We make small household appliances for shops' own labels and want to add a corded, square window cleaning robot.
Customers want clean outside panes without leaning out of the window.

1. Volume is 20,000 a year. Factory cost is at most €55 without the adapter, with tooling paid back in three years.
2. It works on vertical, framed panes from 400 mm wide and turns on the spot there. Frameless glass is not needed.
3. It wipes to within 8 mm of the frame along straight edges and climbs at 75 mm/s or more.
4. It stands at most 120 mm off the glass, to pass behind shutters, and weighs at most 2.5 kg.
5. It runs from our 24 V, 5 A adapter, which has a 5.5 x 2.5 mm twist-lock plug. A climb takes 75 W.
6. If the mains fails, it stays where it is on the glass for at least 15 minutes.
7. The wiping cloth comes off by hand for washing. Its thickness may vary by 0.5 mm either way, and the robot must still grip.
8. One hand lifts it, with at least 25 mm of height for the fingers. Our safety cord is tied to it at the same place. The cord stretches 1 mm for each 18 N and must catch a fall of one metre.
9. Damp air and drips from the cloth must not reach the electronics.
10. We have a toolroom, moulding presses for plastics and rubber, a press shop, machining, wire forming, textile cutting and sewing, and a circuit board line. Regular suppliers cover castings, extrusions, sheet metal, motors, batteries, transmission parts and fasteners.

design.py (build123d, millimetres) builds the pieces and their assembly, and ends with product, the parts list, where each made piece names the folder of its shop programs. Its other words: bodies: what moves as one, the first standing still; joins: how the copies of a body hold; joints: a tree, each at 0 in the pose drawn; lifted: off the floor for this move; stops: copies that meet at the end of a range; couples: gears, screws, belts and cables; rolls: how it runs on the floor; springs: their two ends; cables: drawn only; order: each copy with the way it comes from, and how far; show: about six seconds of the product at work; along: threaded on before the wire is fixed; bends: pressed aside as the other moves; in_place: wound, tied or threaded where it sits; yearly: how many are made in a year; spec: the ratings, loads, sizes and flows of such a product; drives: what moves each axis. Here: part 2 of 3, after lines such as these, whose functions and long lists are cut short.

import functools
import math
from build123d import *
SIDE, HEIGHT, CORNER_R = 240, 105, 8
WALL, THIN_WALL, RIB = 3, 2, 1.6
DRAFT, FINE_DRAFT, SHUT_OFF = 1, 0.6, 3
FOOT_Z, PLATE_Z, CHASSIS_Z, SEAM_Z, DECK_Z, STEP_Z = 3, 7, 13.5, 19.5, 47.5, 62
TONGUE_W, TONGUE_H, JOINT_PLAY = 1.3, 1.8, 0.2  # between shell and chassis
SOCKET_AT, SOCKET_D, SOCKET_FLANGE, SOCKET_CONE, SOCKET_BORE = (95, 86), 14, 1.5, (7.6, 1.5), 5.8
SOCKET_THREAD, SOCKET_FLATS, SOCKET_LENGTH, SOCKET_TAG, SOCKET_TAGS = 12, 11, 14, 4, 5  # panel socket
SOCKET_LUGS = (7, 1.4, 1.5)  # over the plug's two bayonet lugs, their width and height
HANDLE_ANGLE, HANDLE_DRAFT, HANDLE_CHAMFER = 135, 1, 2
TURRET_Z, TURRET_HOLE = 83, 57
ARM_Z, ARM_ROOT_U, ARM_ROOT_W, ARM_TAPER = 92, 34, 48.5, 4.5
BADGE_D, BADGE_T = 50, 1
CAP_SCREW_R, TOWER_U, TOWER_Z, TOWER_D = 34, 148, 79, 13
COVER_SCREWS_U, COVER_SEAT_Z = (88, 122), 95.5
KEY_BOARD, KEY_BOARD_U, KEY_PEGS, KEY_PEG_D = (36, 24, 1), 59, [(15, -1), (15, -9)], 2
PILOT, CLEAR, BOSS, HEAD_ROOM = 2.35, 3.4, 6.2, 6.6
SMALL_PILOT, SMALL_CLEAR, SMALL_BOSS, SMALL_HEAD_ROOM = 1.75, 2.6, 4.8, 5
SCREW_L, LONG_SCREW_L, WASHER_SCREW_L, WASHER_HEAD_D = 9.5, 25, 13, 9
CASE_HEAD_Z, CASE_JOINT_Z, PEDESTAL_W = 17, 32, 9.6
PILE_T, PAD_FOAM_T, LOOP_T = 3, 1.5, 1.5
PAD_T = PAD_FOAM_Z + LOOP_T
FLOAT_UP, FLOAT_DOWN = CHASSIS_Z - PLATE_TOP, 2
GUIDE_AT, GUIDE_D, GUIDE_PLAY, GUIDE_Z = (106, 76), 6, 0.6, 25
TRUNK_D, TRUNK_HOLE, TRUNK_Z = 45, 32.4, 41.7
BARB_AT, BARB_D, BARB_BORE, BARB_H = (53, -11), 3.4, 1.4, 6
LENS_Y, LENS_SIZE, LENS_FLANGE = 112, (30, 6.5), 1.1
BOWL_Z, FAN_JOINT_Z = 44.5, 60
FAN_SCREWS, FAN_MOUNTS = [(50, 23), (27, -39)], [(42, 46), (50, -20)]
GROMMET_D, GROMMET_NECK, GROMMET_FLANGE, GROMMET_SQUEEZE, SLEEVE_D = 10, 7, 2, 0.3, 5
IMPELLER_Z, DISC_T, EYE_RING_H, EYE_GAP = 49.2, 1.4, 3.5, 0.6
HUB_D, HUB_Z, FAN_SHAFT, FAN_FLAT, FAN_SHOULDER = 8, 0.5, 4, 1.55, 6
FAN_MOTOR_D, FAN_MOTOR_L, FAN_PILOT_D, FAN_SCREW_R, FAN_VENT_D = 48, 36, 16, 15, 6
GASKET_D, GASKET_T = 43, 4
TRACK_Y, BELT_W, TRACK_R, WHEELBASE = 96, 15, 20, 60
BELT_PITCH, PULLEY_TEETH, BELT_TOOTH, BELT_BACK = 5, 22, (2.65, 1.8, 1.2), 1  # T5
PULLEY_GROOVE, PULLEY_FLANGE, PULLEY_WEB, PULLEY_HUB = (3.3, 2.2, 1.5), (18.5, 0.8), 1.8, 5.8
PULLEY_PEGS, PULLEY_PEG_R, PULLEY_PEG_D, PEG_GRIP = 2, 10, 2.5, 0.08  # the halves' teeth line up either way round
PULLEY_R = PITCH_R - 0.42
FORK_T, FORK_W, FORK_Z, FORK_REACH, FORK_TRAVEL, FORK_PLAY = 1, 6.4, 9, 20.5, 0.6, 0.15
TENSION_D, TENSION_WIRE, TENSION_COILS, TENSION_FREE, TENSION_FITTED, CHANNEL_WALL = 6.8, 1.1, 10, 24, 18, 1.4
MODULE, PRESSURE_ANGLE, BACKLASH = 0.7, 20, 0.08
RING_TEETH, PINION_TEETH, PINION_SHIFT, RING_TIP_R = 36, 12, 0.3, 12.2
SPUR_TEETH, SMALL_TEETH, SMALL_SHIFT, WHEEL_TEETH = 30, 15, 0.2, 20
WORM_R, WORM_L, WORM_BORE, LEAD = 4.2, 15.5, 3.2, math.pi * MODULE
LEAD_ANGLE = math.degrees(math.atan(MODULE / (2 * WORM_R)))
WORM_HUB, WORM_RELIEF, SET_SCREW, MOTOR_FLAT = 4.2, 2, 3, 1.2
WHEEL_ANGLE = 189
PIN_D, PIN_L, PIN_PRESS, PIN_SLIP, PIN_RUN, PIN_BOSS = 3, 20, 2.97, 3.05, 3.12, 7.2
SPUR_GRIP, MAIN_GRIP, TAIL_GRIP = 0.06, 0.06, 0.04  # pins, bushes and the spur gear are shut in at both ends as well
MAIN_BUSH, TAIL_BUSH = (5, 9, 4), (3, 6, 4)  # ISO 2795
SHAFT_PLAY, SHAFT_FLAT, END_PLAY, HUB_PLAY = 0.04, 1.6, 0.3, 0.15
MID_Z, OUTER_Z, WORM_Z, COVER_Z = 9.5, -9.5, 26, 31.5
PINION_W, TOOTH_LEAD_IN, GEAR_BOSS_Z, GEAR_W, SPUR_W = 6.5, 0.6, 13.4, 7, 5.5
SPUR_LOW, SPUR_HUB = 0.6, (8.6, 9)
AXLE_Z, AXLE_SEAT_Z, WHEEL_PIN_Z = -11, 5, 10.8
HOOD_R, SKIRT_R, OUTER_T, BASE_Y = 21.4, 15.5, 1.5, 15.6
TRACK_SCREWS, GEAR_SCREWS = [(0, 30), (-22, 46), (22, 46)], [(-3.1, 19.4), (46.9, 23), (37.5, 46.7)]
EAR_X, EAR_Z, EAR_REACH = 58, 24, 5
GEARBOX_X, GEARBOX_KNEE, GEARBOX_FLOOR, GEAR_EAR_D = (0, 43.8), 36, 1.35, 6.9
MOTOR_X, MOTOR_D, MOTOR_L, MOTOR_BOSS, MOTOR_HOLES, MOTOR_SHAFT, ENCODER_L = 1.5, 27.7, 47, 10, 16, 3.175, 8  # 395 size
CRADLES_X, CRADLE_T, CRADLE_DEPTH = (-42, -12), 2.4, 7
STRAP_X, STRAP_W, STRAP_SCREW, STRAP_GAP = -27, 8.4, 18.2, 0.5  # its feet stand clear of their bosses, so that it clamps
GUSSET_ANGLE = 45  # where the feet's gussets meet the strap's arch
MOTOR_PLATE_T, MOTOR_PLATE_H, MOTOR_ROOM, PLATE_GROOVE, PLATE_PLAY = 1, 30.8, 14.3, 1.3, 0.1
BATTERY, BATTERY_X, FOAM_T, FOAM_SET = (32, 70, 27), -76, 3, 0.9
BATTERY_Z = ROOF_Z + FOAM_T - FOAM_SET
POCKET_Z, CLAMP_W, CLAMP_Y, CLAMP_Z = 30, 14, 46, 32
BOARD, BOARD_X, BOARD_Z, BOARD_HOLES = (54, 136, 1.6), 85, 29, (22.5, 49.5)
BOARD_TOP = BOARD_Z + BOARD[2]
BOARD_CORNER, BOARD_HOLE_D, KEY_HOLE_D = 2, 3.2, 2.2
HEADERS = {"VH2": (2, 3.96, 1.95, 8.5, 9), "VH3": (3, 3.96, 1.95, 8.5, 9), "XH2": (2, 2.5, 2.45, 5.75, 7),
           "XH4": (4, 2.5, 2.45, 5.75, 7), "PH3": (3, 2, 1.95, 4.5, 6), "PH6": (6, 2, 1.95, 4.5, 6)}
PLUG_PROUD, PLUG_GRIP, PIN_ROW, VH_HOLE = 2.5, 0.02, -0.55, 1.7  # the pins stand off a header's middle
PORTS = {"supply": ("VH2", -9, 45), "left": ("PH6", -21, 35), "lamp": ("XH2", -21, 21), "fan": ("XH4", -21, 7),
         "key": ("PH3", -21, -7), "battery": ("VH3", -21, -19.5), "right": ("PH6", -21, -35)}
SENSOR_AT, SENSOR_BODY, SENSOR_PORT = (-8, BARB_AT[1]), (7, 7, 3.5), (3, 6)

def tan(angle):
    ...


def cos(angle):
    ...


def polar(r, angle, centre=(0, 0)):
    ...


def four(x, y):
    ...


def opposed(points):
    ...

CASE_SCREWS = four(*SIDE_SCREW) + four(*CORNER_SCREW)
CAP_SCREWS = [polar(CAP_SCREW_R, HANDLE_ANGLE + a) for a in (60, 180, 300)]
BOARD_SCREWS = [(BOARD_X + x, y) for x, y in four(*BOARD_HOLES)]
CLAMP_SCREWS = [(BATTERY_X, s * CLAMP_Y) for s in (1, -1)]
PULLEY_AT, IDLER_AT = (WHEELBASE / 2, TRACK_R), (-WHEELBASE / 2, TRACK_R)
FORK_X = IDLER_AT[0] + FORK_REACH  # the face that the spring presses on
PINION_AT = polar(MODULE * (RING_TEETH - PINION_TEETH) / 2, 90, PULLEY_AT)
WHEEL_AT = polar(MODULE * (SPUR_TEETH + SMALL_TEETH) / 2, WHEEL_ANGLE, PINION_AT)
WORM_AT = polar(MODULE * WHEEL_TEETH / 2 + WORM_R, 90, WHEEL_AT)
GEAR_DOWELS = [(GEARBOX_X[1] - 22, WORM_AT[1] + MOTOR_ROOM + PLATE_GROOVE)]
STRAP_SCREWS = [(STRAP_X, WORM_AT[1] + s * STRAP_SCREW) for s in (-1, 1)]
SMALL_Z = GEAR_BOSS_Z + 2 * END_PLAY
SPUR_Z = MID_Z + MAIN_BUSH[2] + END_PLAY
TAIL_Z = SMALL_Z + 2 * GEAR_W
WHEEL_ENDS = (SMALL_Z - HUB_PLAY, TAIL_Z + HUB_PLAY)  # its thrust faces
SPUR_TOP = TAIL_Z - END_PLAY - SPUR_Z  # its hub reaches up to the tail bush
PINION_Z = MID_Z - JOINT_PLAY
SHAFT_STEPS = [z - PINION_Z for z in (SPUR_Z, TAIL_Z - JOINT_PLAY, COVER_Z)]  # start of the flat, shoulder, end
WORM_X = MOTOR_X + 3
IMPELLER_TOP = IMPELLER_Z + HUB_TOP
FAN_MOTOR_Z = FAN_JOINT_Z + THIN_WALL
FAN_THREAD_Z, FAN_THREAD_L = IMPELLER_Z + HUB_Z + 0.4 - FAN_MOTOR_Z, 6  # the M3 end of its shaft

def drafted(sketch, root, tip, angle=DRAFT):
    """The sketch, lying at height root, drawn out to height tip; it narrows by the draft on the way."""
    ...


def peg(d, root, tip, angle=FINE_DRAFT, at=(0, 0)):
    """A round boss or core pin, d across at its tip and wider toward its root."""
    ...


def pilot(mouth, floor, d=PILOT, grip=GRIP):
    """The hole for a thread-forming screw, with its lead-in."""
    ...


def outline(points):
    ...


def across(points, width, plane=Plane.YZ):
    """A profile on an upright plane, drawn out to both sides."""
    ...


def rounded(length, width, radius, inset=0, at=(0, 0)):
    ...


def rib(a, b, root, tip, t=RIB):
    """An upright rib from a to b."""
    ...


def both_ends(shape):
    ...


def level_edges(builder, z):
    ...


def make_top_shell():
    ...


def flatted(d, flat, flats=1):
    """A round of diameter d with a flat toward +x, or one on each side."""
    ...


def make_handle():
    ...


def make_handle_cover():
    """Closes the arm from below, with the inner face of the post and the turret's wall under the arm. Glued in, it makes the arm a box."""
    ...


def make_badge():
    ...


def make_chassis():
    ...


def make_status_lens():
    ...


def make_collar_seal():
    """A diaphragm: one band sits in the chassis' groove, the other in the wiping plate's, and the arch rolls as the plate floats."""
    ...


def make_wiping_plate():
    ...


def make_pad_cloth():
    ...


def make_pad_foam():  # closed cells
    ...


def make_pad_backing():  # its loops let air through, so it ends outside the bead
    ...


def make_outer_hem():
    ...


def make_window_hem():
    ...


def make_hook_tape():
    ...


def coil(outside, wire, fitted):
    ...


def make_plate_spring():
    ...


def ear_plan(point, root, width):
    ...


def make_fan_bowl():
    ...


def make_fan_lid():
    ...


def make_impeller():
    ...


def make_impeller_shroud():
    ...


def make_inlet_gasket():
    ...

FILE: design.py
def make_fan_motor():
    with BuildPart() as case:
        add([peg(FAN_MOTOR_D, 0, FAN_MOTOR_L, 0), peg(FAN_PILOT_D, 0, -THIN_WALL, 0)])
        fillet(level_edges(case, FAN_MOTOR_L), 2)
        with Locations((FAN_MOTOR_D / 2, 0, FAN_MOTOR_L / 4)):  # outlet of the lead
            Box(4, 8, 5)
        add([peg(FAN_SHOULDER + 0.1, -THIN_WALL, FAN_MOTOR_L - 3, 0), peg(22, 6, FAN_MOTOR_L - 10, 0)], mode=Mode.SUBTRACT)
        with PolarLocations(FAN_SCREW_R, 3):
            add(peg(3, 0, 5.5, 0), mode=Mode.SUBTRACT)
        with PolarLocations(FAN_SCREW_R, 3, 60):
            add(peg(FAN_VENT_D, 0, FAN_MOTOR_L, 0), mode=Mode.SUBTRACT)
    return case.part


def make_fan_rotor():
    shoulder, end = IMPELLER_TOP - FAN_MOTOR_Z, FAN_THREAD_Z
    with BuildPart() as rotor:
        add([peg(FAN_SHOULDER, shoulder, FAN_MOTOR_L - 3.1, 0), peg(21.2, 6.1, FAN_MOTOR_L - 10.1, 0), peg(3, end, end - FAN_THREAD_L, 0)])
        add(drafted(flatted(FAN_SHAFT, FAN_FLAT), shoulder, end, 0))
    return rotor.part


def make_grommet():
    flange = GROMMET_FLANGE + GROMMET_SQUEEZE
    with BuildPart() as grommet:
        add([peg(GROMMET_D, 0, -flange, 0), peg(GROMMET_NECK, 0, THIN_WALL, 0), peg(GROMMET_D, THIN_WALL, THIN_WALL + flange, 0)])
        add(peg(SLEEVE_D, -flange, THIN_WALL + flange, 0), mode=Mode.SUBTRACT)
    return grommet.part


# Gears

def gear_plan(teeth, shift=0, backlash=BACKLASH, tip=None, root=None):
    """An involute gear with a tooth toward +x."""
    pitch = MODULE * teeth / 2
    base = pitch * cos(PRESSURE_ANGLE)
    tip, root = tip or pitch + MODULE * (1 + shift), root or pitch - MODULE * (1.25 - shift)
    involute = lambda r: math.tan(a := math.acos(base / max(r, base))) - a
    thick = MODULE * (math.pi / 2 + 2 * shift * tan(PRESSURE_ANGLE)) - backlash
    half = lambda r: math.degrees(thick / (2 * pitch) + involute(pitch) - involute(r))
    start = max(root, base) if base - root > 0.1 else root
    edges = []
    for k in range(teeth):
        at = lambda r, side, more=0: (*polar(r, 360 * (k + more) / teeth + side * half(r)), 0)
        for side in (-1, 1):
            edges.append(Edge.make_three_point_arc(*[at(r, side) for r in (start, (start + tip) / 2, tip)]))
            if start > root:
                edges.append(Edge.make_line(at(root, side), at(start, side)))
        edges += [Edge.make_three_point_arc(at(tip, -1), at(tip, 0), at(tip, 1)), Edge.make_three_point_arc(at(root, 1), at(root, 0, 0.5), at(root, -1, 1))]
    face = Face(Wire.combine(edges)[0])
    return face if face.normal_at().Z > 0 else -face


def lead_in(d, mouth, way):
    return peg(d, mouth, mouth + 0.3 * way, 45)


def seat(d, mouth, floor):
    """The hole for a pin or bush, with its lead-in."""
    return [peg(d, mouth, floor, 0), lead_in(d, mouth, math.copysign(1, floor - mouth))]


@functools.cache
def make_worm():
    """One start, right-handed; a groove is centred on +x at z = 0."""
    tip, root = WORM_R + MODULE, WORM_R - 1.25 * MODULE
    half = lambda r: (LEAD / 2 + BACKLASH) / 2 + (r - WORM_R) * tan(PRESSURE_ANGLE)
    section = Plane.XZ * outline([(root, -half(root)), (tip + 0.2, -half(tip + 0.2)), (tip + 0.2, half(tip + 0.2)), (root, half(root))])
    turn = Solid.sweep(section, Wire([Edge.make_helix(LEAD, LEAD, WORM_R)]), is_frenet=True)
    with BuildPart() as worm:
        add(peg(2 * tip, WORM_HUB + WORM_RELIEF, WORM_L, 0).rotate(Axis.Z, 100))
        for k in range(math.floor(WORM_HUB / LEAD), round(WORM_L / LEAD) + 1):
            add(Pos(0, 0, k * LEAD) * turn, mode=Mode.SUBTRACT, clean=False)
        add([peg(2 * tip, 0, WORM_HUB, 0).rotate(Axis.Z, 100), peg(2 * root - 0.2, WORM_HUB, WORM_HUB + WORM_RELIEF, 0)], clean=False)
        add([peg(WORM_BORE, 0, WORM_L, 0).rotate(Axis.Z, 100), lead_in(WORM_BORE, WORM_L, -1)], mode=Mode.SUBTRACT, clean=False)
        add(Solid.make_cylinder(SET_SCREW / 2, tip + 1, Plane((0, 0, WORM_HUB / 2), z_dir=(1, 0, 0))), mode=Mode.SUBTRACT, clean=False)
    return worm.part


@functools.cache
def make_worm_wheel(hobbed=True):
    """Pinion below, worm wheel above. The wheel's teeth lean right-handed by the worm's lead angle; they are hobbed in the moulded blank."""
    twist = math.degrees(tan(LEAD_ANGLE) / (MODULE * WHEEL_TEETH / 2))  # for each mm
    section = Rot(0, 0, twist * (SMALL_Z + GEAR_W - WORM_Z)) * gear_plan(WHEEL_TEETH, backlash=0)  # the worm has the play
    with BuildPart() as wheel:
        add(drafted(gear_plan(SMALL_TEETH, SMALL_SHIFT), 0, GEAR_W, 0))
        if hobbed:
            add(Pos(0, 0, GEAR_W) * Solid.extrude_linear_with_rotation(section, (0, 0, 0), (0, 0, GEAR_W), twist * GEAR_W))
        else:
            add(peg(MODULE * (WHEEL_TEETH + 2), GEAR_W, 2 * GEAR_W))
        add(drafted(Face(Wire.make_circle(4.8), [Wire.make_circle(3.1)]), 2 * GEAR_W, GEAR_W + 2, DRAFT), mode=Mode.SUBTRACT)
        add([peg(PIN_RUN, 0, 2 * GEAR_W, 0), lead_in(PIN_RUN, 0, 1), lead_in(PIN_RUN, 2 * GEAR_W, -1)], mode=Mode.SUBTRACT)
    return wheel.part


@functools.cache
def make_spur_gear():
    """Pressed onto the shaft as far as the end of its flat; it holds the shaft in the main bush."""
    low, hub_d, hub_l, bore = SPUR_LOW, *SPUR_HUB, MAIN_BUSH[0] - SHAFT_PLAY - SPUR_GRIP
    pocket = Face(Wire.make_circle(8), [Wire.make_circle(hub_d / 2 + 0.2)])
    with BuildPart() as gear:
        add(drafted(gear_plan(SPUR_TEETH, -SMALL_SHIFT), low, low + SPUR_W, 0))
        add([drafted(pocket, low, low + 2, 0), drafted(pocket, low + SPUR_W, low + SPUR_W - 2, 0)], mode=Mode.SUBTRACT)
        add([peg(hub_d, low, 0, 0), peg(hub_d, low + SPUR_W, SPUR_TOP)])
        add(drafted(flatted(bore, SHAFT_FLAT), 0, hub_l, 0), mode=Mode.SUBTRACT)
        add([lead_in(bore, 0, 1), peg(bore + 0.4, SPUR_TOP, hub_l)], mode=Mode.SUBTRACT)
    return gear.part


@functools.cache
def make_pinion_shaft():
    """z = 0 is the face between the pinion and its journal."""
    journal, flat, shoulder, end = MAIN_BUSH[0] - SHAFT_PLAY, *SHAFT_STEPS
    with BuildPart() as shaft:
        add(peg(MODULE * (PINION_TEETH + 2 + 2 * PINION_SHIFT) + 0.02, 0, -PINION_W, 0))
        chamfer(level_edges(shaft, -PINION_W), TOOTH_LEAD_IN)
        add(drafted(gear_plan(PINION_TEETH, PINION_SHIFT), 0, -PINION_W, 0), mode=Mode.INTERSECT)
        add([peg(journal, 0, shoulder, 0), peg(TAIL_BUSH[0] - SHAFT_PLAY, shoulder, end, 0)])
        chamfer([e for e in level_edges(shaft, shoulder) if e.radius > 2] + level_edges(shaft, end), 0.3)
        with Locations((SHAFT_FLAT, 0, flat)):
            Box(journal, 2 * journal, end, align=(Align.MIN, Align.CENTER, Align.MIN), mode=Mode.SUBTRACT)
    return shaft.part


def bush(bore, outside, length):
    with BuildPart() as ring:
        add(peg(outside, 0, length, 0))
        add(peg(bore, 0, length, 0), mode=Mode.SUBTRACT)
        chamfer(ring.edges().filter_by(GeomType.CIRCLE), 0.2)
    return ring.part


# Track

PULLEY_W = BELT_W / 2 + JOINT_PLAY  # of each half, between web and flange
FLANGE_Z = PULLEY_W + PULLEY_FLANGE[1]
RIM_R = MODULE * (RING_TEETH / 2 + 1.25 + PINION_SHIFT)


def half_wheel(hollow, hub_top):
    """Toothed rim, flange, web and hub. Two halves are pegged web to web, so the belt has a flange on each side."""
    wide, narrow, deep = PULLEY_GROOVE
    with BuildSketch() as teeth:
        Circle(PULLEY_R)
        with PolarLocations(PULLEY_R, PULLEY_TEETH, 90):
            Polygon((-deep, -narrow / 2), (0.01, -wide / 2), (0.01, wide / 2), (-deep, narrow / 2), align=None, mode=Mode.SUBTRACT)
    with BuildPart() as wheel:
        add([drafted(teeth.sketch, 0, PULLEY_W, 0), peg(2 * PULLEY_FLANGE[0], PULLEY_W, FLANGE_Z, 0)])
        add(hollow, mode=Mode.SUBTRACT)
        add(peg(PULLEY_HUB, PULLEY_WEB, hub_top))
        add([peg(PIN_RUN, 0, hub_top, 0), lead_in(PIN_RUN, 0, 1), lead_in(PIN_RUN, hub_top, -1)], mode=Mode.SUBTRACT)
        with PolarLocations(PULLEY_PEG_R, PULLEY_PEGS, 30):
            add(peg(PULLEY_PEG_D, 0, 0.1 - PULLEY_WEB, 0))
        chamfer(level_edges(wheel, 0.1 - PULLEY_WEB), 0.3)
        with PolarLocations(PULLEY_PEG_R, PULLEY_PEGS, -30):
            add(peg(PULLEY_PEG_D - PEG_GRIP, 0, PULLEY_WEB, 0), mode=Mode.SUBTRACT)
    return wheel.part


@functools.cache
def make_drive_pulley():
    """The inboard half, with the ring gear."""
    ring = gear_plan(RING_TEETH, PINION_SHIFT, -1.5 * BACKLASH, RIM_R, RING_TIP_R)
    mouth = peg(2 * RING_TIP_R - 0.2, FLANGE_Z, FLANGE_Z - TOOTH_LEAD_IN, 50)
    return half_wheel([drafted(ring, FLANGE_Z, PULLEY_WEB, 0), mouth], AXLE_SEAT_Z - HUB_PLAY)


@functools.cache
def make_pulley_half():
    """The outboard half of the drive pulley, and both halves of the idler."""
    with BuildPart() as half:
        add(half_wheel(peg(2 * RIM_R - 0.4, FLANGE_Z, PULLEY_WEB, DRAFT), FORK_Z - HUB_PLAY))
        for k in range(6):
            add(rib(polar(2.5, 60 * k), polar(RIM_R + 0.3, 60 * k), PULLEY_WEB, PULLEY_W - 1.5, 1.2))
    return half.part


def belt_stations(radius):
    """Places round the belt at its pitch; each has its x pointing outward."""
    straight, bend = round(WHEELBASE / BELT_PITCH), PULLEY_TEETH // 2
    half = [Pos(WHEELBASE / 2 - k * BELT_PITCH, radius) * Rot(0, 0, 90) for k in range(straight)]
    half += [Pos(-WHEELBASE / 2, 0) * Rot(0, 0, 90 + 180 * k / bend) * Pos(radius, 0) for k in range(bend)]
    return half + [Rot(0, 0, 180) * place for place in half]


@functools.cache
def make_track_belt():  # T5-230 to ISO 17396
    wide, narrow, high = BELT_TOOTH
    with BuildPart() as ring:
        with BuildSketch():
            SlotCenterToCenter(WHEELBASE, 2 * (PULLEY_R + BELT_BACK))
            SlotCenterToCenter(WHEELBASE, 2 * PULLEY_R, mode=Mode.SUBTRACT)
            with Locations(*belt_stations(PULLEY_R)):
                Polygon((-high, -narrow / 2), (0.1, -wide / 2), (0.1, wide / 2), (-high, narrow / 2), align=None)
        extrude(amount=BELT_W / 2, both=True)
    return ring.part


@functools.cache
def make_track_tread():
    with BuildPart() as tread:
        with BuildSketch():
            SlotCenterToCenter(WHEELBASE, 2 * TRACK_R)
            SlotCenterToCenter(WHEELBASE, 2 * (PULLEY_R + BELT_BACK), mode=Mode.SUBTRACT)
        extrude(amount=BELT_W / 2, both=True)
    return tread.part


def fork_leg(grow, reach):
    """One leg seen along the idler's axle, which is the origin."""
    return ear_plan((0, 0), (reach, 0), FORK_W + 2 * grow)


@functools.cache
def make_idler_fork():
    outside = FORK_Z + FORK_T
    with BuildPart() as fork:
        with BuildSketch(Plane.XZ):
            RectangleRounded(2 * FORK_REACH, 2 * outside, 2 * FORK_T)
            RectangleRounded(2 * (FORK_REACH - FORK_T), 2 * FORK_Z, FORK_T, mode=Mode.SUBTRACT)
        extrude(amount=FORK_W / 2, both=True)
        add(drafted(fork_leg(0, FORK_REACH), -outside, outside, 0), mode=Mode.INTERSECT)
        add(peg(PIN_SLIP, -outside, outside, 0), mode=Mode.SUBTRACT)
    return fork.part


def make_tension_spring():
    return coil(TENSION_D, TENSION_WIRE, TENSION_FITTED)


# Track housing

def hood_plan(boss_d):
    """The hood over the belt, with its two ears and the seats of the upper screws."""
    with BuildSketch() as plan:
        with Locations((0, TRACK_R)):
            SlotCenterToCenter(WHEELBASE, 2 * (HOOD_R + THIN_WALL))
        with Locations((0, EAR_Z + WALL / 2)):
            Rectangle(2 * (EAR_X + EAR_REACH), WALL)
        for x, y in TRACK_SCREWS[1:]:
            with Locations((x, y)):
                Circle(boss_d / 2)
                Rectangle(3, BOSS, align=(Align.CENTER, Align.MAX))
        with Locations((0, BASE_Y)):
            Rectangle(SIDE, SIDE, align=(Align.CENTER, Align.MAX), mode=Mode.SUBTRACT)
    return plan.sketch


def hood(boss_d, inside, outside):
    """One half of it, open at z = 0."""
    with BuildSketch() as room:
        with Locations((0, TRACK_R)):
            SlotCenterToCenter(WHEELBASE, 2 * HOOD_R)
    with BuildPart() as half:
        add(drafted(hood_plan(boss_d), 0, outside, -FINE_DRAFT))
        add(drafted(room.sketch, 0, inside, FINE_DRAFT), mode=Mode.SUBTRACT)
    return half.part


def ear_holes():
    return [Solid.make_cylinder(CLEAR / 2, 2 * WALL, Plane((s * EAR_X, EAR_Z - 1, 0), z_dir=(0, 1, 0))) for s in (1, -1)]


def gearbox_plan():
    left, right = GEARBOX_X
    top = WORM_AT[1] + MOTOR_ROOM + 2 * PLATE_GROOVE
    return outline([(left, BASE_Y), (right, BASE_Y), (right, GEARBOX_KNEE), (right + GEARBOX_KNEE - top, top), (left, top)])


def gear_room():
    """The inside of the gearbox, open toward the motor."""
    left, right = GEARBOX_X[0] + THIN_WALL, GEARBOX_X[1] - THIN_WALL
    floor, knee, low, high = BASE_Y + GEARBOX_FLOOR, GEARBOX_KNEE - 0.8, WORM_AT[1] - MOTOR_ROOM, WORM_AT[1] + MOTOR_ROOM
    shelf_x, shelf_y = MOTOR_X + MOTOR_PLATE_T + 1.5, low - 2 * PLATE_GROOVE
    return outline([(left, floor), (right, floor), (right, knee), (right + knee - high, high), (-1, high), (-1, low),
                    (shelf_x, low), (shelf_x, shelf_y), (left, shelf_y)])


def plate_groove(floor):
    """The seat of the motor's plate, which takes the worm's thrust. It fits closely at its floor, in the shell and in the cover."""
    plan = Pos(MOTOR_X + MOTOR_PLATE_T / 2, WORM_AT[1]) * outline(four((MOTOR_PLATE_T + PLATE_PLAY) / 2, MOTOR_ROOM + PLATE_GROOVE))
    return drafted(plan, floor, WORM_Z, -FINE_DRAFT)


def motor_room(grow=0):
    """A length of the motor's can, about its own axis."""
    return Solid.make_cylinder(MOTOR_D / 2 + grow, 2 * STRAP_W, Plane.YZ.offset(-STRAP_W))


def fork_guide(side):
    """The guide on one wall, and the groove in it for a leg of the fork; its end is the fork's outer stop."""
    block = rounded(2 * FORK_W, 2 * (TRACK_R - BASE_Y), 2, at=IDLER_AT)
    leg = Pos(IDLER_AT[0] - FORK_TRAVEL + FORK_PLAY, TRACK_R) * fork_leg(FORK_PLAY, FORK_REACH + 2 * FORK_TRAVEL)
    return drafted(block, side * MID_Z, side * (MID_Z - 2), 0), drafted(leg, side * (MID_Z - 2), side * (FORK_Z + FORK_T + FORK_PLAY), 0)


def spring_channel(wall):
    """The plan of the tension spring's channel, grown by its wall."""
    mouth, end = FORK_X + 2 * FORK_TRAVEL, FORK_X + TENSION_FITTED + 1.5 * wall
    return Pos((mouth + end) / 2, TRACK_R) * outline(four((end - mouth) / 2, TENSION_D / 2 + JOINT_PLAY + wall))


def spring_bed(side):
    """The rib on one wall that the tension spring lies on; its end is the fork's inner stop."""
    return rib((FORK_X + FORK_TRAVEL, TRACK_R), (FORK_X + TENSION_FITTED + 0.5, TRACK_R), side * MID_Z, side * (TENSION_D / 2 + JOINT_PLAY))


def make_motor_strap():
    """A gusset on each side of each screw's head leads its pull into the arch."""
    end = STRAP_SCREW + SMALL_HEAD_ROOM / 2
    side = [(end + 1, 0), (end + 1, THIN_WALL - 0.5), polar(MOTOR_D / 2 + THIN_WALL - 0.1, GUSSET_ANGLE)]
    with BuildPart() as strap:
        add([motor_room(THIN_WALL), across(side + [(-y, z) for y, z in reversed(side)], 2 * STRAP_W)])
        add(motor_room(), mode=Mode.SUBTRACT)
        add(drafted(rounded(STRAP_W, 2 * end, 1), 0, MOTOR_D, DRAFT), mode=Mode.INTERSECT)
        add(both_ends(drafted(ear_plan((0, STRAP_SCREW), (0, end + 1), SMALL_HEAD_ROOM - 0.2), THIN_WALL, MOTOR_D, -FINE_DRAFT)), mode=Mode.SUBTRACT)
        with Locations((0, STRAP_SCREW), (0, -STRAP_SCREW)):
            add(peg(SMALL_CLEAR, 0, THIN_WALL, 0), mode=Mode.SUBTRACT)
    return strap.part


@functools.cache
def make_inner_track_shell():
    back = MID_Z + THIN_WALL
    (x, y), root_y, cradle_half = STRAP_SCREWS[1], TRACK_R + HOOD_R - 3, MOTOR_D / 2 - 1
    guide, groove = fork_guide(1)
    with BuildPart() as shell:
        with BuildSketch(Plane.XY.offset(MID_Z)):
            add([gearbox_plan(), spring_channel(CHANNEL_WALL)])
            with Locations(PULLEY_AT):  # closes the ring gear
                Circle(SKIRT_R)
            with Locations(*GEAR_SCREWS):
                Circle(GEAR_EAR_D / 2 + (WORM_Z - back) * tan(FINE_DRAFT))
            left, top = CRADLES_X[0] - CRADLE_T, WORM_AT[1] + cradle_half + 0.5
            Polygon((left, root_y), (1, root_y), (1, top), (x + 3.5, top), (x + 3.5, y + 2.8), (x - 3, y + 2.8), (left, top), align=None)
        extrude(amount=THIN_WALL)
        # Two cradles for the motor, and between them the bosses of the strap that clamps it
        for cradle in CRADLES_X:
            add(rib((cradle, WORM_AT[1] - cradle_half), (cradle, WORM_AT[1] + cradle_half), back, WORM_Z - MOTOR_D / 2 + CRADLE_DEPTH, CRADLE_T))
        add([rib(*STRAP_SCREWS, back, WORM_Z - STRAP_GAP - 2), *[peg(SMALL_BOSS, back, WORM_Z - STRAP_GAP, at=point) for point in STRAP_SCREWS]])
        with Locations(*[(cradle, WORM_AT[1], WORM_Z) for cradle in CRADLES_X]):
            add(motor_room(), mode=Mode.SUBTRACT)
        with Locations((STRAP_X, WORM_AT[1], WORM_Z)):
            add(motor_room(STRAP_GAP), mode=Mode.SUBTRACT)
        with Locations(*STRAP_SCREWS):
            add(pilot(WORM_Z - STRAP_GAP, WORM_Z - 9, SMALL_PILOT), mode=Mode.SUBTRACT)
        add(hood(BOSS, MID_Z, back))
        add(drafted(gearbox_plan(), back, WORM_Z, FINE_DRAFT))
        with Locations(*GEAR_SCREWS):
            add(peg(GEAR_EAR_D, back, WORM_Z))
        add([drafted(gear_room(), WORM_Z, back, FINE_DRAFT), plate_groove(back)], mode=Mode.SUBTRACT)
        add(peg(BOSS, MID_Z, 0, at=TRACK_SCREWS[0]))
        add([guide, drafted(spring_channel(CHANNEL_WALL) - spring_channel(0), MID_Z, -TENSION_D / 2, FINE_DRAFT), spring_bed(1)])
        add(groove, mode=Mode.SUBTRACT)
        add([peg(PIN_BOSS, back, WHEEL_ENDS[0], 0, WHEEL_AT), peg(MAIN_BUSH[1] + 3.6, back, GEAR_BOSS_Z, 0, PINION_AT)])
        with Locations(PULLEY_AT):
            add(peg(2 * PIN_D, MID_Z, AXLE_SEAT_Z))
            add(seat(PIN_PRESS, AXLE_SEAT_Z, AXLE_Z + PIN_L), mode=Mode.SUBTRACT)
        with Locations(WHEEL_AT):
            add(seat(PIN_PRESS, WHEEL_ENDS[0], WHEEL_PIN_Z), mode=Mode.SUBTRACT)
        with Locations(PINION_AT):
            add(seat(MAIN_BUSH[1] - MAIN_GRIP, MID_Z, GEAR_BOSS_Z), mode=Mode.SUBTRACT)
        with Locations(*TRACK_SCREWS):
            add(pilot(0, MID_Z + 0.3), mode=Mode.SUBTRACT)
        with Locations(*GEAR_SCREWS):
            add(pilot(WORM_Z, back), mode=Mode.SUBTRACT)
        with Locations(*GEAR_DOWELS):
            add(peg(1.6, WORM_Z, WORM_Z + 1.5, 3))
        add(ear_holes(), mode=Mode.SUBTRACT)
    return shell.part

@functools.cache
def make_outer_track_shell():
    outside = OUTER_Z - OUTER_T
    guide, groove = fork_guide(-1)
    with BuildPart() as shell:
        add(hood(PEDESTAL_W, OUTER_Z, outside))
        add([peg(PEDESTAL_W, OUTER_Z, 0, at=TRACK_SCREWS[0]), guide, spring_bed(-1)])
        add(groove, mode=Mode.SUBTRACT)
        with Locations(PULLEY_AT):
            add([peg(PIN_BOSS, OUTER_Z, -FORK_Z, 0), peg(2 * PIN_D, outside, AXLE_Z - 1.1, 0)])
            add(seat(PIN_SLIP, -FORK_Z, AXLE_Z - 0.2), mode=Mode.SUBTRACT)
        with Locations(*TRACK_SCREWS):
            add([peg(HEAD_ROOM - 0.3, outside, -THIN_WALL), peg(CLEAR, -THIN_WALL, 0, 0)], mode=Mode.SUBTRACT)
        add(ear_holes(), mode=Mode.SUBTRACT)
    return shell.part


def gear_cover_body():
    """It leans more on the side that is open toward the motor."""
    top, left = COVER_Z + THIN_WALL, GEARBOX_X[0]
    with BuildPart() as body:
        add(drafted(gearbox_plan(), WORM_Z, top, FINE_DRAFT))
        add(across([(left, WORM_Z), (SIDE, WORM_Z), (SIDE, top), (left + (top - WORM_Z) * tan(SHUT_OFF), top)], SIDE, Plane.XZ), mode=Mode.INTERSECT)
    return body.part


@functools.cache
def make_gear_cover():
    with BuildPart() as cover:
        add(gear_cover_body())
        for point, root in zip(GEAR_SCREWS, [(1, GEAR_SCREWS[0][1]), (GEARBOX_X[1] - 1, GEAR_SCREWS[1][1]), polar(4.1, 225, GEAR_SCREWS[2])]):
            add(drafted(ear_plan(point, root, GEAR_EAR_D), WORM_Z, WORM_Z + THIN_WALL, 0))
        add([drafted(gear_room(), WORM_Z, COVER_Z, FINE_DRAFT), plate_groove(COVER_Z)], mode=Mode.SUBTRACT)
        with Locations((MOTOR_X + MOTOR_PLATE_T + 0.15, WORM_AT[1], COVER_Z)):
            Box(5, 2 * MOTOR_ROOM - 0.4, THIN_WALL, align=(Align.MAX, Align.CENTER, Align.MIN), mode=Mode.SUBTRACT)
        add([peg(PIN_BOSS, COVER_Z, WHEEL_ENDS[1], at=WHEEL_AT), peg(TAIL_BUSH[1] + 3.6, COVER_Z, TAIL_Z + 0.1, at=PINION_AT)])
        with Locations(WHEEL_AT):
            add(seat(PIN_SLIP, WHEEL_ENDS[1], COVER_Z), mode=Mode.SUBTRACT)
        with Locations(PINION_AT):
            add(seat(TAIL_BUSH[1] - TAIL_GRIP, TAIL_Z + 0.1, TAIL_Z + TAIL_BUSH[2]), mode=Mode.SUBTRACT)
        with Locations(*GEAR_SCREWS):
            add(peg(CLEAR, WORM_Z, WORM_Z + THIN_WALL, 0), mode=Mode.SUBTRACT)
        for x, y in GEAR_DOWELS:
            add(peg(4.2, COVER_Z, WORM_Z, at=(x, y - 0.9)))
            add(peg(1.85, WORM_Z, WORM_Z + 2.5, 3, (x, y)), mode=Mode.SUBTRACT)
    return cover.part


MOTOR_PLATE_X = (MID_Z + THIN_WALL + JOINT_PLAY - WORM_Z, COVER_Z - JOINT_PLAY - WORM_Z, COVER_Z + THIN_WALL - WORM_Z)


def motor_plate_corners():
    back, front, nose = MOTOR_PLATE_X
    side = [(back, MOTOR_PLATE_H / 2), (front, MOTOR_PLATE_H / 2), (front, MOTOR_HOLES / 2), (nose, MOTOR_HOLES / 2 - 2)]
    return [(x, -y) for x, y in side] + side[::-1]


def make_motor_plate():
    """Its origin is on the motor's axis; x points inboard."""
    with BuildPart() as plate:
        with BuildSketch() as flat:
            Polygon(*motor_plate_corners(), align=None)
            fillet(flat.vertices(), 0.8)
            Circle(MOTOR_BOSS / 2 + 0.05, mode=Mode.SUBTRACT)
            with PolarLocations(MOTOR_HOLES / 2, 2, 90):
                Circle(1.4, mode=Mode.SUBTRACT)
        extrude(amount=MOTOR_PLATE_T)
    return plate.part


def make_drive_motor():
    with BuildPart() as case:
        add(peg(MOTOR_D, 0, -MOTOR_L, 0))
        fillet(level_edges(case, 0), 1)
        add([peg(MOTOR_BOSS, 0, 2.5, 0), peg(MOTOR_D - 2, -MOTOR_L, -MOTOR_L - ENCODER_L, 0)])
        add([peg(MOTOR_SHAFT + 0.06, 2.5, 2 - MOTOR_L, 0), peg(20, -7, 8 - MOTOR_L, 0)], mode=Mode.SUBTRACT)
        with PolarLocations(MOTOR_HOLES / 2, 2, 90):
            add(peg(2.5, 0, -5, 0), mode=Mode.SUBTRACT)
    return case.part


def make_drive_rotor():
    with BuildPart() as rotor:
        add([peg(MOTOR_SHAFT, WORM_X + WORM_L - MOTOR_X, 2.1 - MOTOR_L, 0), peg(19.2, -7.1, 8.1 - MOTOR_L, 0)])
        chamfer(rotor.edges().sort_by(Axis.Z)[-1], 0.3)
        with Locations((MOTOR_FLAT, 0, WORM_X - MOTOR_X)):
            Box(2, MOTOR_SHAFT, WORM_L, align=(Align.MIN, Align.CENTER, Align.MIN), mode=Mode.SUBTRACT)
    return rotor.part


# Battery, boards and plugs

def make_battery():
    with BuildPart() as pack:
        Box(*BATTERY, align=(Align.CENTER, Align.CENTER, Align.MIN))
        fillet(pack.edges().filter_by(Axis.Y), 2)
    return pack.part


def make_battery_foam():
    with BuildPart() as foam:
        with BuildSketch():
            RectangleRounded(BATTERY[0] - 8, BATTERY[1] - 8, 2)
        extrude(amount=FOAM_T)
    return foam.part


def clamp_arch(w):
    half, top = BATTERY[1] / 2 + 0.5 + w, BATTERY_Z + BATTERY[2] + w
    foot = half + (top - CLAMP_Z) * tan(3)
    return [(-foot, CLAMP_Z), (foot, CLAMP_Z), (half, top), (-half, top)]


@functools.cache
def make_battery_clamp():
    with BuildPart() as clamp:
        add(across(clamp_arch(THIN_WALL), 2 * CLAMP_W))
        add(drafted(rounded(2 * CLAMP_W, 2 * CLAMP_Y + 9, 1), CLAMP_Z, CLAMP_Z + THIN_WALL, 0))
        add(across(clamp_arch(0), 2 * CLAMP_W), mode=Mode.SUBTRACT)
        add(drafted(rounded(CLAMP_W, 2 * CLAMP_Y + 8, 3), CLAMP_Z, HEIGHT, DRAFT), mode=Mode.INTERSECT)
        with Locations((0, CLAMP_Y), (0, -CLAMP_Y)):
            add(peg(CLEAR, CLAMP_Z, CLAMP_Z + THIN_WALL, 0), mode=Mode.SUBTRACT)
    return clamp.part


def make_main_board():
    with BuildPart() as board:
        with BuildSketch():
            RectangleRounded(*BOARD[:2], BOARD_CORNER)
            with Locations(*four(*BOARD_HOLES)):
                Circle(BOARD_HOLE_D / 2, mode=Mode.SUBTRACT)
            for kind, x, y in (PORTS["supply"], PORTS["battery"]):
                poles, pitch = HEADERS[kind][:2]
                with Locations((x + PIN_ROW, y)), GridLocations(0, pitch, 1, poles):
                    Circle(VH_HOLE / 2, mode=Mode.SUBTRACT)
        extrude(amount=BOARD[2])
    return board.part


def make_key_board():
    """Its underside carries the touch electrode and lies against the handle's top."""
    with BuildPart() as board:
        with BuildSketch():
            RectangleRounded(*KEY_BOARD[:2], BOARD_CORNER)
            with Locations(*KEY_PEGS):
                Circle(KEY_HOLE_D / 2, mode=Mode.SUBTRACT)
        extrude(amount=KEY_BOARD[2])
    return board.part


def plug_plan(kind, grow):
    """A plug's section, with the key that lets it in one way only."""
    poles, pitch, more, width, _ = HEADERS[kind]
    with BuildSketch() as plan:
        Rectangle(width - 1.8 + 2 * grow, (poles - 1) * pitch + 2 * more - 1.6 + 2 * grow)
        Rectangle(width / 2 + 0.01, 1 + 2 * grow, align=(Align.MIN, Align.CENTER))
    return plan.sketch


@functools.cache
def header(kind):
    poles, pitch, more, width, high = HEADERS[kind]
    with BuildPart() as socket:
        Box(width, (poles - 1) * pitch + 2 * more, high, align=(Align.CENTER, Align.CENTER, Align.MIN))
        add(drafted(plug_plan(kind, -PLUG_GRIP), high, 2, 0), mode=Mode.SUBTRACT)
    return socket.part


@functools.cache
def plug(kind):
    with BuildPart() as housing:
        add(drafted(plug_plan(kind, 0), 2, HEADERS[kind][4] + PLUG_PROUD, 0))
    return housing.part


def make_pressure_sensor():
    with BuildPart() as sensor:
        Box(*SENSOR_BODY, align=(Align.CENTER, Align.CENTER, Align.MIN))
        add(peg(SENSOR_PORT[0], SENSOR_BODY[2], SENSOR_BODY[2] + SENSOR_PORT[1], 0))
        add(peg(1, SENSOR_BODY[2], SENSOR_BODY[2] + SENSOR_PORT[1], 0), mode=Mode.SUBTRACT)
    return sensor.part


def make_supply_socket():
    """For a 5.5 x 2.5 twist-lock barrel plug, whose lugs turn in behind the cone; z = 0 is the flange's underside."""
    (tip_d, high), (over, lug_w, lug_h) = SOCKET_CONE, SOCKET_LUGS
    with BuildPart() as socket:
        add([peg(SOCKET_D, 0, SOCKET_FLANGE, 0), drafted(flatted(SOCKET_THREAD, SOCKET_FLATS / 2, 2), 0, -SOCKET_LENGTH, 0)])
        add(Solid.make_cone(SOCKET_D / 2, tip_d / 2, high, Plane.XY.offset(SOCKET_FLANGE)))
        add([peg(SOCKET_BORE, SOCKET_FLANGE + high, -9, 0), peg(over, 0, lug_h, 0)], mode=Mode.SUBTRACT)
        add(drafted(outline(four(lug_w / 2, over / 2 - 0.1)), 0, SOCKET_FLANGE + high, 0), mode=Mode.SUBTRACT)
        add(peg(2.5, -9, -1, 0))
        with Locations((SOCKET_TAGS / 2, 0, -SOCKET_LENGTH), (-SOCKET_TAGS / 2, 0, -SOCKET_LENGTH)):
            Box(0.5, 2.5, SOCKET_TAG, align=(Align.CENTER, Align.CENTER, Align.MAX))
    return socket.part


# Standard parts

def nut(d, flats, high, collar=0):
    with BuildPart() as body:
        with BuildSketch():
            RegularPolygon(flats / 2, 6, major_radius=False)
        extrude(amount=high)
        if collar:
            add(peg(flats - 0.6, high, high + collar, 0))
        add(peg(d, 0, high + collar, 0), mode=Mode.SUBTRACT)
    return body.part


def screw(d, length, head_d, head_h, point=0, washer_d=0):
    """A pan head screw with a cross recess; its shank points to -z."""
    with BuildPart() as body:
        add(peg(head_d, 0, head_h, 0))
        fillet(level_edges(body, head_h), head_h * 0.42)
        with BuildSketch(Plane.XY.offset(head_h)):
            Rectangle(d, d / 4)
            Rectangle(d / 4, d)
        extrude(amount=-head_h * 0.6, mode=Mode.SUBTRACT)
        add(peg(d, 0, point - length, 0))
        if point:
            add(Solid.make_cone(d / 10, d / 2, point, Plane((0, 0, -length))))
        if washer_d:
            add(peg(washer_d, 0, 0.8, 0))
    return body.part


def make_set_screw():
    with BuildPart() as body:
        add(peg(SET_SCREW, 0, -SET_SCREW, 0))
        chamfer(level_edges(body, -SET_SCREW), 0.35)
        with BuildSketch():
            RegularPolygon(0.75, 6, major_radius=False)
        extrude(amount=-1.2, mode=Mode.SUBTRACT)
    return body.part


def make_pin():
    with BuildPart() as pin:
        add(peg(PIN_D, 0, PIN_L, 0))
        chamfer(pin.edges().filter_by(GeomType.CIRCLE), 0.3)
    return pin.part


def make_washer():
    with BuildPart() as washer:
        add(peg(7, 0, 0.5, 0))
        add(peg(3.2, 0, 0.5, 0), mode=Mode.SUBTRACT)
    return washer.part


def make_lamp():
    with BuildPart() as lamp:
        add(peg(3, 1, 5.15, 0))
        fillet(level_edges(lamp, 5.15), 1.4)
        add(peg(3.8, 0, 1, 0))
        with Locations((1.25, 0), (-1.25, 0)):
            Box(0.5, 0.5, 4, align=(Align.CENTER, Align.CENTER, Align.MAX))
    return lamp.part


# Places

FLIP = Rot(180, 0, 0)
HANDLE = Rot(0, 0, HANDLE_ANGLE)
MODULES = [Rot(0, 0, turn) * Pos(0, TRACK_Y, 0) * Rot(90, 0, 0) for turn in (0, 180)]  # left, right
MOTOR = Pos(MOTOR_X, WORM_AT[1], WORM_Z) * Rot(0, 90, 0) * Rot(0, 0, 180)
# Each gear is turned so that its teeth stand in its mate's gaps
WHEEL_TURN = WHEEL_ANGLE - 180 + (180 + (WHEEL_ANGLE % (360 / SPUR_TEETH)) * SPUR_TEETH) / SMALL_TEETH
WHEEL_TOOTH_X = WHEEL_AT[0] - math.radians((WHEEL_TURN - 90) % (360 / WHEEL_TEETH)) * MODULE * WHEEL_TEETH / 2
WORM_TURN = 270 - 360 * (WHEEL_TOOTH_X - WORM_X) / LEAD
ROTOR = Pos(MOTOR_X, WORM_AT[1], WORM_Z) * Rot(0, 90, 0) * Rot(0, 0, WORM_TURN)
WORM = ROTOR * Pos(0, 0, WORM_X - MOTOR_X)
WORM_SCREW = WORM * Pos(MOTOR_FLAT + SET_SCREW, 0, WORM_HUB / 2) * Rot(0, 90, 0)
KEY_PLACE = HANDLE * Pos(KEY_BOARD_U, 0, HEIGHT - WALL) * FLIP
KEY_PORT = (8, 7)
SOCKET_Z = DECK_Z - SOCKET_FLANGE
LAMP_Z = CHASSIS_Z + WALL + 5
GASKET_Z = (TRUNK_Z + BOWL_Z - GASKET_T) / 2


def on_tracks(*places):
    return [module * place for module in MODULES for place in places]


def on_board(*names):
    return [Pos(BOARD_X + PORTS[name][1], PORTS[name][2], BOARD_TOP) for name in names]


def at_height(points, z):
    return [Pos(*point, z) for point in points]


if __name__ == "__main__":
    short_screw, long_screw = screw(2.9, SCREW_L, 5.5, 2.4, 2.3), screw(2.9, LONG_SCREW_L, 5.5, 2.4, 2.3)
    washer_screw, small_screw = screw(2.9, WASHER_SCREW_L, 5.5, 2.8, 2.3, WASHER_HEAD_D), screw(2.2, 6.5, 4.2, 1.8, 1.75)
    motor_screw, fan_screw, post_screw = screw(2.5, 5, 5, 2.1), screw(3, 6, 5.6, 2.4), screw(3.9, LONG_SCREW_L, 7.4, 3.24, 3.12)
    pin, spring, grommet, motor_plate = make_pin(), make_plate_spring(), make_grommet(), make_motor_plate()
    drive_motor, drive_rotor, main_bush, tail_bush = make_drive_motor(), make_drive_rotor(), bush(*MAIN_BUSH), bush(*TAIL_BUSH)
    sleeve, tension_spring = bush(3.2, SLEEVE_D, THIN_WALL + 2 * GROMMET_FLANGE), make_tension_spring()
    assembly = Compound(children=[
        Location() * make_chassis(),  # Chassis-1
        Location() * make_top_shell(),  # Top shell-1
        HANDLE * make_handle(),  # Handle-1
        HANDLE * make_handle_cover(),  # Handle cover-1
        Pos(0, 0, HEIGHT - BADGE_T) * make_badge(),  # Badge-1
        KEY_PLACE * make_key_board(),  # Key board-1
        Pos(*SOCKET_AT, SOCKET_Z) * make_supply_socket(),  # Supply socket-1
        Pos(*SOCKET_AT, SOCKET_Z - WALL) * FLIP * nut(SOCKET_THREAD, 15, 3),  # Socket nut-1
        Pos(0, LENS_Y, CHASSIS_Z) * make_status_lens(),  # Status lens-1
        Pos(0, LENS_Y, LAMP_Z) * FLIP * make_lamp(),  # Status lamp-1
        Location() * make_collar_seal(),  # Collar seal-1
        Location() * make_wiping_plate(),  # Wiping plate-1
        Pos(0, 0, PAD_T) * make_hook_tape(),  # Hook tape-1
        Location() * make_pad_cloth(),  # Pad cloth-1
        Pos(0, 0, PILE_T) * make_pad_foam(),  # Pad foam-1
        Pos(0, 0, PAD_T - LOOP_T) * make_pad_backing(),  # Pad backing-1
        Location() * make_outer_hem(),  # Outer hem-1
        Location() * make_window_hem(),  # Window hem-1
        *[place * spring for place in at_height(four(*GUIDE_AT), PLATE_Z + WALL)],  # Plate spring
        *[place * washer_screw for place in at_height(four(*GUIDE_AT), GUIDE_Z + FLOAT_DOWN)],  # Guide screw
        Pos(0, 0, GASKET_Z) * make_inlet_gasket(),  # Inlet gasket-1
        Location() * make_fan_bowl(),  # Fan bowl-1
        Location() * make_fan_lid(),  # Fan lid-1
        Pos(0, 0, FAN_MOTOR_Z) * make_fan_motor(),  # Fan motor-1
        Pos(0, 0, FAN_MOTOR_Z) * make_fan_rotor(),  # Fan rotor-1
        Pos(0, 0, IMPELLER_Z) * make_impeller(),  # Impeller-1
        Pos(0, 0, IMPELLER_Z) * make_impeller_shroud(),  # Impeller shroud-1
        Pos(0, 0, IMPELLER_Z + HUB_Z) * FLIP * make_washer(),  # Impeller washer-1
        Pos(0, 0, IMPELLER_Z + HUB_Z - 0.5) * FLIP * nut(3, 5.5, 2.4, 1.6),  # Impeller nut-1
        *[Pos(*polar(FAN_SCREW_R, a), FAN_JOINT_Z) * FLIP * fan_screw for a in (0, 120, 240)],  # Fan motor screw, thread lock
        *[place * short_screw for place in at_height(opposed(FAN_SCREWS), FAN_MOTOR_Z)],  # Fan lid screw
        *[place * grommet for place in at_height(opposed(FAN_MOUNTS), BOWL_Z)],  # Grommet
        *[place * sleeve for place in at_height(opposed(FAN_MOUNTS), BOWL_Z - GROMMET_FLANGE)],  # Grommet sleeve
        *[place * washer_screw for place in at_height(opposed(FAN_MOUNTS), BOWL_Z + THIN_WALL + GROMMET_FLANGE)],  # Fan mount screw
        *[place * make_inner_track_shell() for place in MODULES],  # Inner track shell
        *[place * make_outer_track_shell() for place in MODULES],  # Outer track shell
        *[place * make_gear_cover() for place in MODULES],  # Gear cover
        *[place * motor_plate for place in on_tracks(MOTOR)],  # Motor plate
        *[place * make_motor_strap() for place in on_tracks(Pos(STRAP_X, WORM_AT[1], WORM_Z))],  # Motor strap
        *[place * small_screw for place in on_tracks(*at_height(STRAP_SCREWS, WORM_Z + THIN_WALL))],  # Strap screw
        *[place * drive_motor for place in on_tracks(MOTOR)],  # Drive motor
        *[place * drive_rotor for place in on_tracks(ROTOR)],  # Drive rotor
        *[place * motor_screw for place in on_tracks(*[MOTOR * Pos(0, s * MOTOR_HOLES / 2, MOTOR_PLATE_T) for s in (1, -1)])],  # Motor screw, thread lock
        *[place * make_worm() for place in on_tracks(WORM)],  # Worm
        *[place * make_set_screw() for place in on_tracks(WORM_SCREW)],  # Worm screw, thread lock
        *[place * make_worm_wheel() for place in on_tracks(Pos(*WHEEL_AT, SMALL_Z) * Rot(0, 0, WHEEL_TURN))],  # Worm wheel
        *[place * make_spur_gear() for place in on_tracks(Pos(*PINION_AT, SPUR_Z))],  # Spur gear
        *[place * make_pinion_shaft() for place in on_tracks(Pos(*PINION_AT, PINION_Z))],  # Pinion shaft
        *[place * main_bush for place in on_tracks(Pos(*PINION_AT, MID_Z))],  # Main bush
        *[place * tail_bush for place in on_tracks(Pos(*PINION_AT, TAIL_Z))],  # Tail bush
        *[place * pin for place in on_tracks(Pos(*PULLEY_AT, AXLE_Z), Pos(*IDLER_AT, -PIN_L / 2), Pos(*WHEEL_AT, WHEEL_PIN_Z))],  # Axle pin
        *[place * make_drive_pulley() for place in on_tracks(Pos(*PULLEY_AT))],  # Drive pulley
        *[place * make_pulley_half() for place in on_tracks(Pos(*PULLEY_AT) * FLIP, Pos(*IDLER_AT), Pos(*IDLER_AT) * FLIP)],  # Pulley half
        *[place * make_idler_fork() for place in on_tracks(Pos(*IDLER_AT))],  # Idler fork
        *[place * tension_spring for place in on_tracks(Pos(FORK_X, TRACK_R) * Rot(0, 90, 0))],  # Tension spring
        *[place * make_track_belt() for place in on_tracks(Pos(0, TRACK_R))],  # Track belt
        *[place * make_track_tread() for place in on_tracks(Pos(0, TRACK_R))],  # Track tread
        *[place * short_screw for place in on_tracks(*at_height(GEAR_SCREWS, WORM_Z + THIN_WALL))],  # Gear cover screw
        *[place * FLIP * short_screw for place in on_tracks(*at_height(TRACK_SCREWS, -THIN_WALL))],  # Track shell screw
        *[place * short_screw for place in at_height(four(EAR_X, TRACK_Y), EAR_Z + WALL)],  # Track mount screw
        Pos(BATTERY_X, 0, BATTERY_Z - FOAM_T + FOAM_SET) * make_battery_foam(),  # Battery foam-1
        Pos(BATTERY_X, 0, BATTERY_Z) * make_battery(),  # Battery-1
        Pos(BATTERY_X, 0, 0) * make_battery_clamp(),  # Battery clamp-1
        *[place * short_screw for place in at_height(CLAMP_SCREWS, CLAMP_Z + THIN_WALL)],  # Clamp screw
        Pos(BOARD_X, 0, BOARD_Z) * make_main_board(),  # Main board-1
        Pos(BOARD_X + SENSOR_AT[0], SENSOR_AT[1], BOARD_TOP) * make_pressure_sensor(),  # Pressure sensor-1
        *[place * header("VH2") for place in on_board("supply")],  # Supply header
        *[place * plug("VH2") for place in on_board("supply")],  # Supply plug
        *[place * header("VH3") for place in on_board("battery")],  # Battery header
        *[place * plug("VH3") for place in on_board("battery")],  # Battery plug
        *[place * header("XH4") for place in on_board("fan")],  # Fan header
        *[place * plug("XH4") for place in on_board("fan")],  # Fan plug
        *[place * header("PH6") for place in on_board("left", "right")],  # Drive header
        *[place * plug("PH6") for place in on_board("left", "right")],  # Drive plug
        *[place * header("PH3") for place in on_board("key")],  # Key header
        *[place * plug("PH3") for place in on_board("key")],  # Key plug
        *[place * header("XH2") for place in on_board("lamp")],  # Lamp header
        *[place * plug("XH2") for place in on_board("lamp")],  # Lamp plug
        *[place * short_screw for place in at_height(BOARD_SCREWS, BOARD_TOP)],  # Board screw
        *[HANDLE * Pos(u, 0, ARM_Z + THIN_WALL) * FLIP * small_screw for u in COVER_SCREWS_U],  # Handle cover screw
        *[place * FLIP * washer_screw for place in at_height(CAP_SCREWS, TURRET_Z - WALL)],  # Handle screw
        HANDLE * Pos(TOWER_U, 0, TOWER_Z - WALL) * FLIP * post_screw,  # Post screw-1
        *[place * FLIP * long_screw for place in at_height(CASE_SCREWS, CASE_HEAD_Z)],  # Case screw
    ])


UP, DOWN = [0, 0, 1], [0, 0, -1]
SIDES = {"left": (1, 1), "right": (2, -1)}  # the copies' number, and the sign of y


def copies(name, last, first=1):
    return [f"{name}-{k}" for k in range(first, last + 1)]


def put(names, way, travel):
    return {"put": [names] if isinstance(names, str) else names, "from": way, "travel": travel}


def first(*names):
    return {"put": list(names)}


def track_point(side, point, z=0):
    s = SIDES[side][1]
    return [s * point[0], s * (TRACK_Y - z), point[1]]


def track_steps(side):
    k, s = SIDES[side]
    inboard, outboard, ahead = [0, -s, 0], [0, s, 0], [s, 0, 0]
    return [
        {"group": f"{side} motor unit", "steps": [
            first(f"Drive motor-{k}", f"Drive rotor-{k}"), put(f"Motor plate-{k}", ahead, 25),
            put(copies("Motor screw, thread lock", 2 * k, 2 * k - 1), ahead, 25), put(f"Worm-{k}", ahead, 20),
            put(f"Worm screw, thread lock-{k}", list(Plane(on_tracks(WORM_SCREW)[k - 1]).z_dir), 10)]},
        {"group": f"{side} gear cover", "steps": [first(f"Gear cover-{k}"), put(f"Tail bush-{k}", outboard, 12)]},
        {"group": f"{side} belt", "steps": [  # the halves of each pulley are pressed together inside the belt
            first(f"Track belt-{k}"), {"put": [f"Track tread-{k}"], "in_place": "poured"},  # injected over the belt
            put(f"Pulley half-{3 * k - 1}", inboard, 20), put(f"Pulley half-{3 * k}", outboard, 20),
            {"put": [f"Idler fork-{k}"], "path": [[25 * s, 0, 0], [0, 25 * s, 0]]}, put(f"Axle pin-{3 * k - 1}", outboard, 25),
            put(f"Drive pulley-{k}", inboard, 20), put(f"Pulley half-{3 * k - 2}", outboard, 20)]},
        {"group": f"{side} shafts", "steps": [  # all are pressed, so that nothing drops out when the shell is turned over
            first(f"Inner track shell-{k}"), put(f"Main bush-{k}", outboard, 25), put(f"Axle pin-{3 * k - 2}", outboard, 20),
            put(f"Pinion shaft-{k}", outboard, 45), put(f"Spur gear-{k}", inboard, 25), put(f"Axle pin-{3 * k}", inboard, 25)]},
        {"group": f"{side} track", "steps": [  # the belt's side first, while the pinion turns freely; the gears are greased before the cover goes on
            first(f"@{side} shafts"), put(f"@{side} belt", outboard, 25), put(f"Tension spring-{k}", outboard, 20),
            put(f"Outer track shell-{k}", outboard, 20), put(copies("Track shell screw", 3 * k, 3 * k - 2), outboard, 25),
            put(f"Worm wheel-{k}", inboard, 25), put(f"@{side} motor unit", inboard, 30), put(f"@{side} gear cover", inboard, 20),
            put(copies("Gear cover screw", 3 * k, 3 * k - 2), inboard, 25), put(f"Motor strap-{k}", inboard, 25),
            put(copies("Strap screw", 2 * k, 2 * k - 1), inboard, 25)]},
        put(f"@{side} track", UP, 60)]


def plug_end(name, offset=0):
    kind, x, y = PORTS[name]
    return ["chassis", [BOARD_X + x, y + offset, BOARD_TOP + HEADERS[kind][4] + PLUG_PROUD], DOWN]


def lead(d, finish, *through):
    return {"d": d, "finish": finish, "through": [p if p[0] == "chassis" else ["chassis", list(p[0]), list(p[1])] for p in through]}


def loom(cores, apart, port, *through):
    """Cores side by side, as (diameter, colour, offset, place in the plug). They start apart in the given direction."""
    apart, stations = Vector(apart), []
    for at, way in through:
        apart = (apart - Vector(way).normalized() * apart.dot(Vector(way).normalized())).normalized()
        stations.append((Vector(at), apart, way))
    return [lead(d, f"{colour} rubber", *[(at + side * offset, way) for at, side, way in stations], plug_end(port, pin)) for d, colour, offset, pin in cores]


def along_arm(u, v, z):
    return list((HANDLE * Pos(u, v, z)).position)


def tube_bow(angle):
    """A place on the half circle from the barb's axis to the pressure sensor's port."""
    radius = (BOARD_X + SENSOR_AT[0] - BARB_AT[0]) / 2
    x, z = polar(radius, angle, (BARB_AT[0] + radius, BOARD_TOP + SENSOR_BODY[2] + SENSOR_PORT[1]))
    return (x, BARB_AT[1], z), (cos(angle - 90), 0, -cos(angle))


TAPPING = {"bought": f"TAPPING 2.9x{SCREW_L}"}
WASHER_SCREW = {"bought": f"washer-head thread-forming screw 2.9 x {WASHER_SCREW_L}", "material": "steel", "finish": "zinc steel", "grams": 1.1,
                "threads": [{"male": True, "d": 2.9, "pitch": -1.3, "from": [0, 0, 0], "to": [0, 0, -WASHER_SCREW_L]}]}
DRIVE_MOTOR = "395 brushed DC motor 24 V 6 W, 5760 rpm, 10 mNm, with two ball bearings for 30 N of end load, D shaft, suppression capacitors and Hall encoder"
FAN_MOTOR = "brushless fan motor 12-24 V 60 W, 25000 rpm, 20 mNm, with vented end bells, two ball bearings, driver limited to 2.5 A and Hall speed output"
CONNECTORS = {"Supply": "VH2", "Battery": "VH3", "Fan": "XH4", "Drive": "PH6", "Key": "PH3", "Lamp": "XH2"}
HEADER_COPIES = [f"{name} header-1" for name in CONNECTORS] + ["Drive header-2"]
PLUG_COPIES = [name.replace("header", "plug") for name in HEADER_COPIES]
TOP_PLUGS = ["Supply plug-1", "Key plug-1"]  # on the leads that hang from the shell
WHITE, BLACK = "#f2f2f0 plastic", "black plastic"
MADE = {
    "Top shell": ("PC-ABS", WHITE), "Handle": ("PC-ABS", WHITE), "Handle cover": ("PC-ABS", WHITE), "Badge": ("PC", BLACK),
    "Chassis": ("PC-ABS", BLACK), "Collar seal": ("silicone", "grey rubber"),
    "Status lens": ("PC", "#26262b plastic"),  # smoked, and lets the lamp's light through
    "Wiping plate": ("PC-ABS", WHITE), "Hook tape": ("fabric", "black cloth"),
    "Pad cloth": ("fabric", "#1e9ad6 cloth"), "Pad foam": ("foam", "white foam"), "Pad backing": ("fabric", "#1565c8 cloth"),
    "Plate spring": ("stainless steel 304", "stainless steel"), "Inlet gasket": ("foam", "dark grey foam"),
    "Fan bowl": ("PBT-GF30", BLACK), "Fan lid": ("PBT-GF30", BLACK), "Impeller": ("PBT-GF30", "grey plastic"), "Impeller shroud": ("PBT-GF30", "grey plastic"),
    "Inner track shell": ("PBT-GF30", BLACK), "Outer track shell": ("PBT-GF30", BLACK), "Gear cover": ("PBT-GF30", BLACK), "Motor strap": ("PBT-GF30", BLACK),
    "Motor plate": ("galvanised steel DX51D", "zinc steel"), "Worm": ("brass C360", "brass"), "Worm wheel": ("acetal (POM)", "white plastic"),
    "Spur gear": ("PA6", "#e6dfc4 plastic"), "Pinion shaft": ("stainless steel 303", "stainless steel"),
    "Drive pulley": ("acetal (POM)", BLACK), "Pulley half": ("acetal (POM)", BLACK), "Track tread": ("TPU", "black rubber"),
    "Idler fork": ("galvanised steel DX51D", "zinc steel"), "Tension spring": ("stainless steel 304", "stainless steel"),
    "Battery foam": ("foam", "dark grey foam"), "Battery clamp": ("ABS", BLACK), "Main board": ("FR4", "green plastic"), "Key board": ("FR4", "green plastic")}
TAIL_X, MOTOR_Y = MOTOR_X - MOTOR_L - ENCODER_L, TRACK_Y - WORM_Z
SUPPLY_CORES = [(1.8, "red", -SOCKET_TAGS / 2, -HEADERS["VH2"][1] / 2), (1.8, "black", SOCKET_TAGS / 2, HEADERS["VH2"][1] / 2)]
DRIVE_CORES = [(1.2, "red", -3, -5), (1.2, "black", -1.6, -3), (2.4, "grey", 0.5, 2)]
BATTERY_CORES = [(1.8, "red", -1.7, -HEADERS["VH3"][1]), (1.2, "white", 0, 0), (1.8, "black", 1.7, HEADERS["VH3"][1])]
LAMP_CORES = [(1.2, "blue", -1.25, -1.25), (1.2, "black", 1.25, 1.25)]

product = {
    "name": "Square tracked window cleaning robot",
    "yearly": 20000,
    "pieces": {
        **{name: {"folder": name.lower().replace(" ", "_"), "material": material, "finish": finish} for name, (material, finish) in MADE.items()},
        "Outer hem": {"bought": "polyester overlock thread, sewn round the edge", "material": "fabric", "finish": "#1565c8 cloth", "grams": 4},
        "Window hem": {"bought": "polyester overlock thread, sewn round the window", "material": "fabric", "finish": "#1565c8 cloth", "grams": 2},
        "Supply socket": {"bought": "twist-lock panel socket 5.5 x 2.5, 30 V 5 A", "material": "PA6", "finish": BLACK, "grams": 4,
                          "threads": [{"male": True, "d": SOCKET_THREAD, "pitch": 1, "from": [0, 0, 0], "to": [0, 0, -SOCKET_LENGTH]}]},
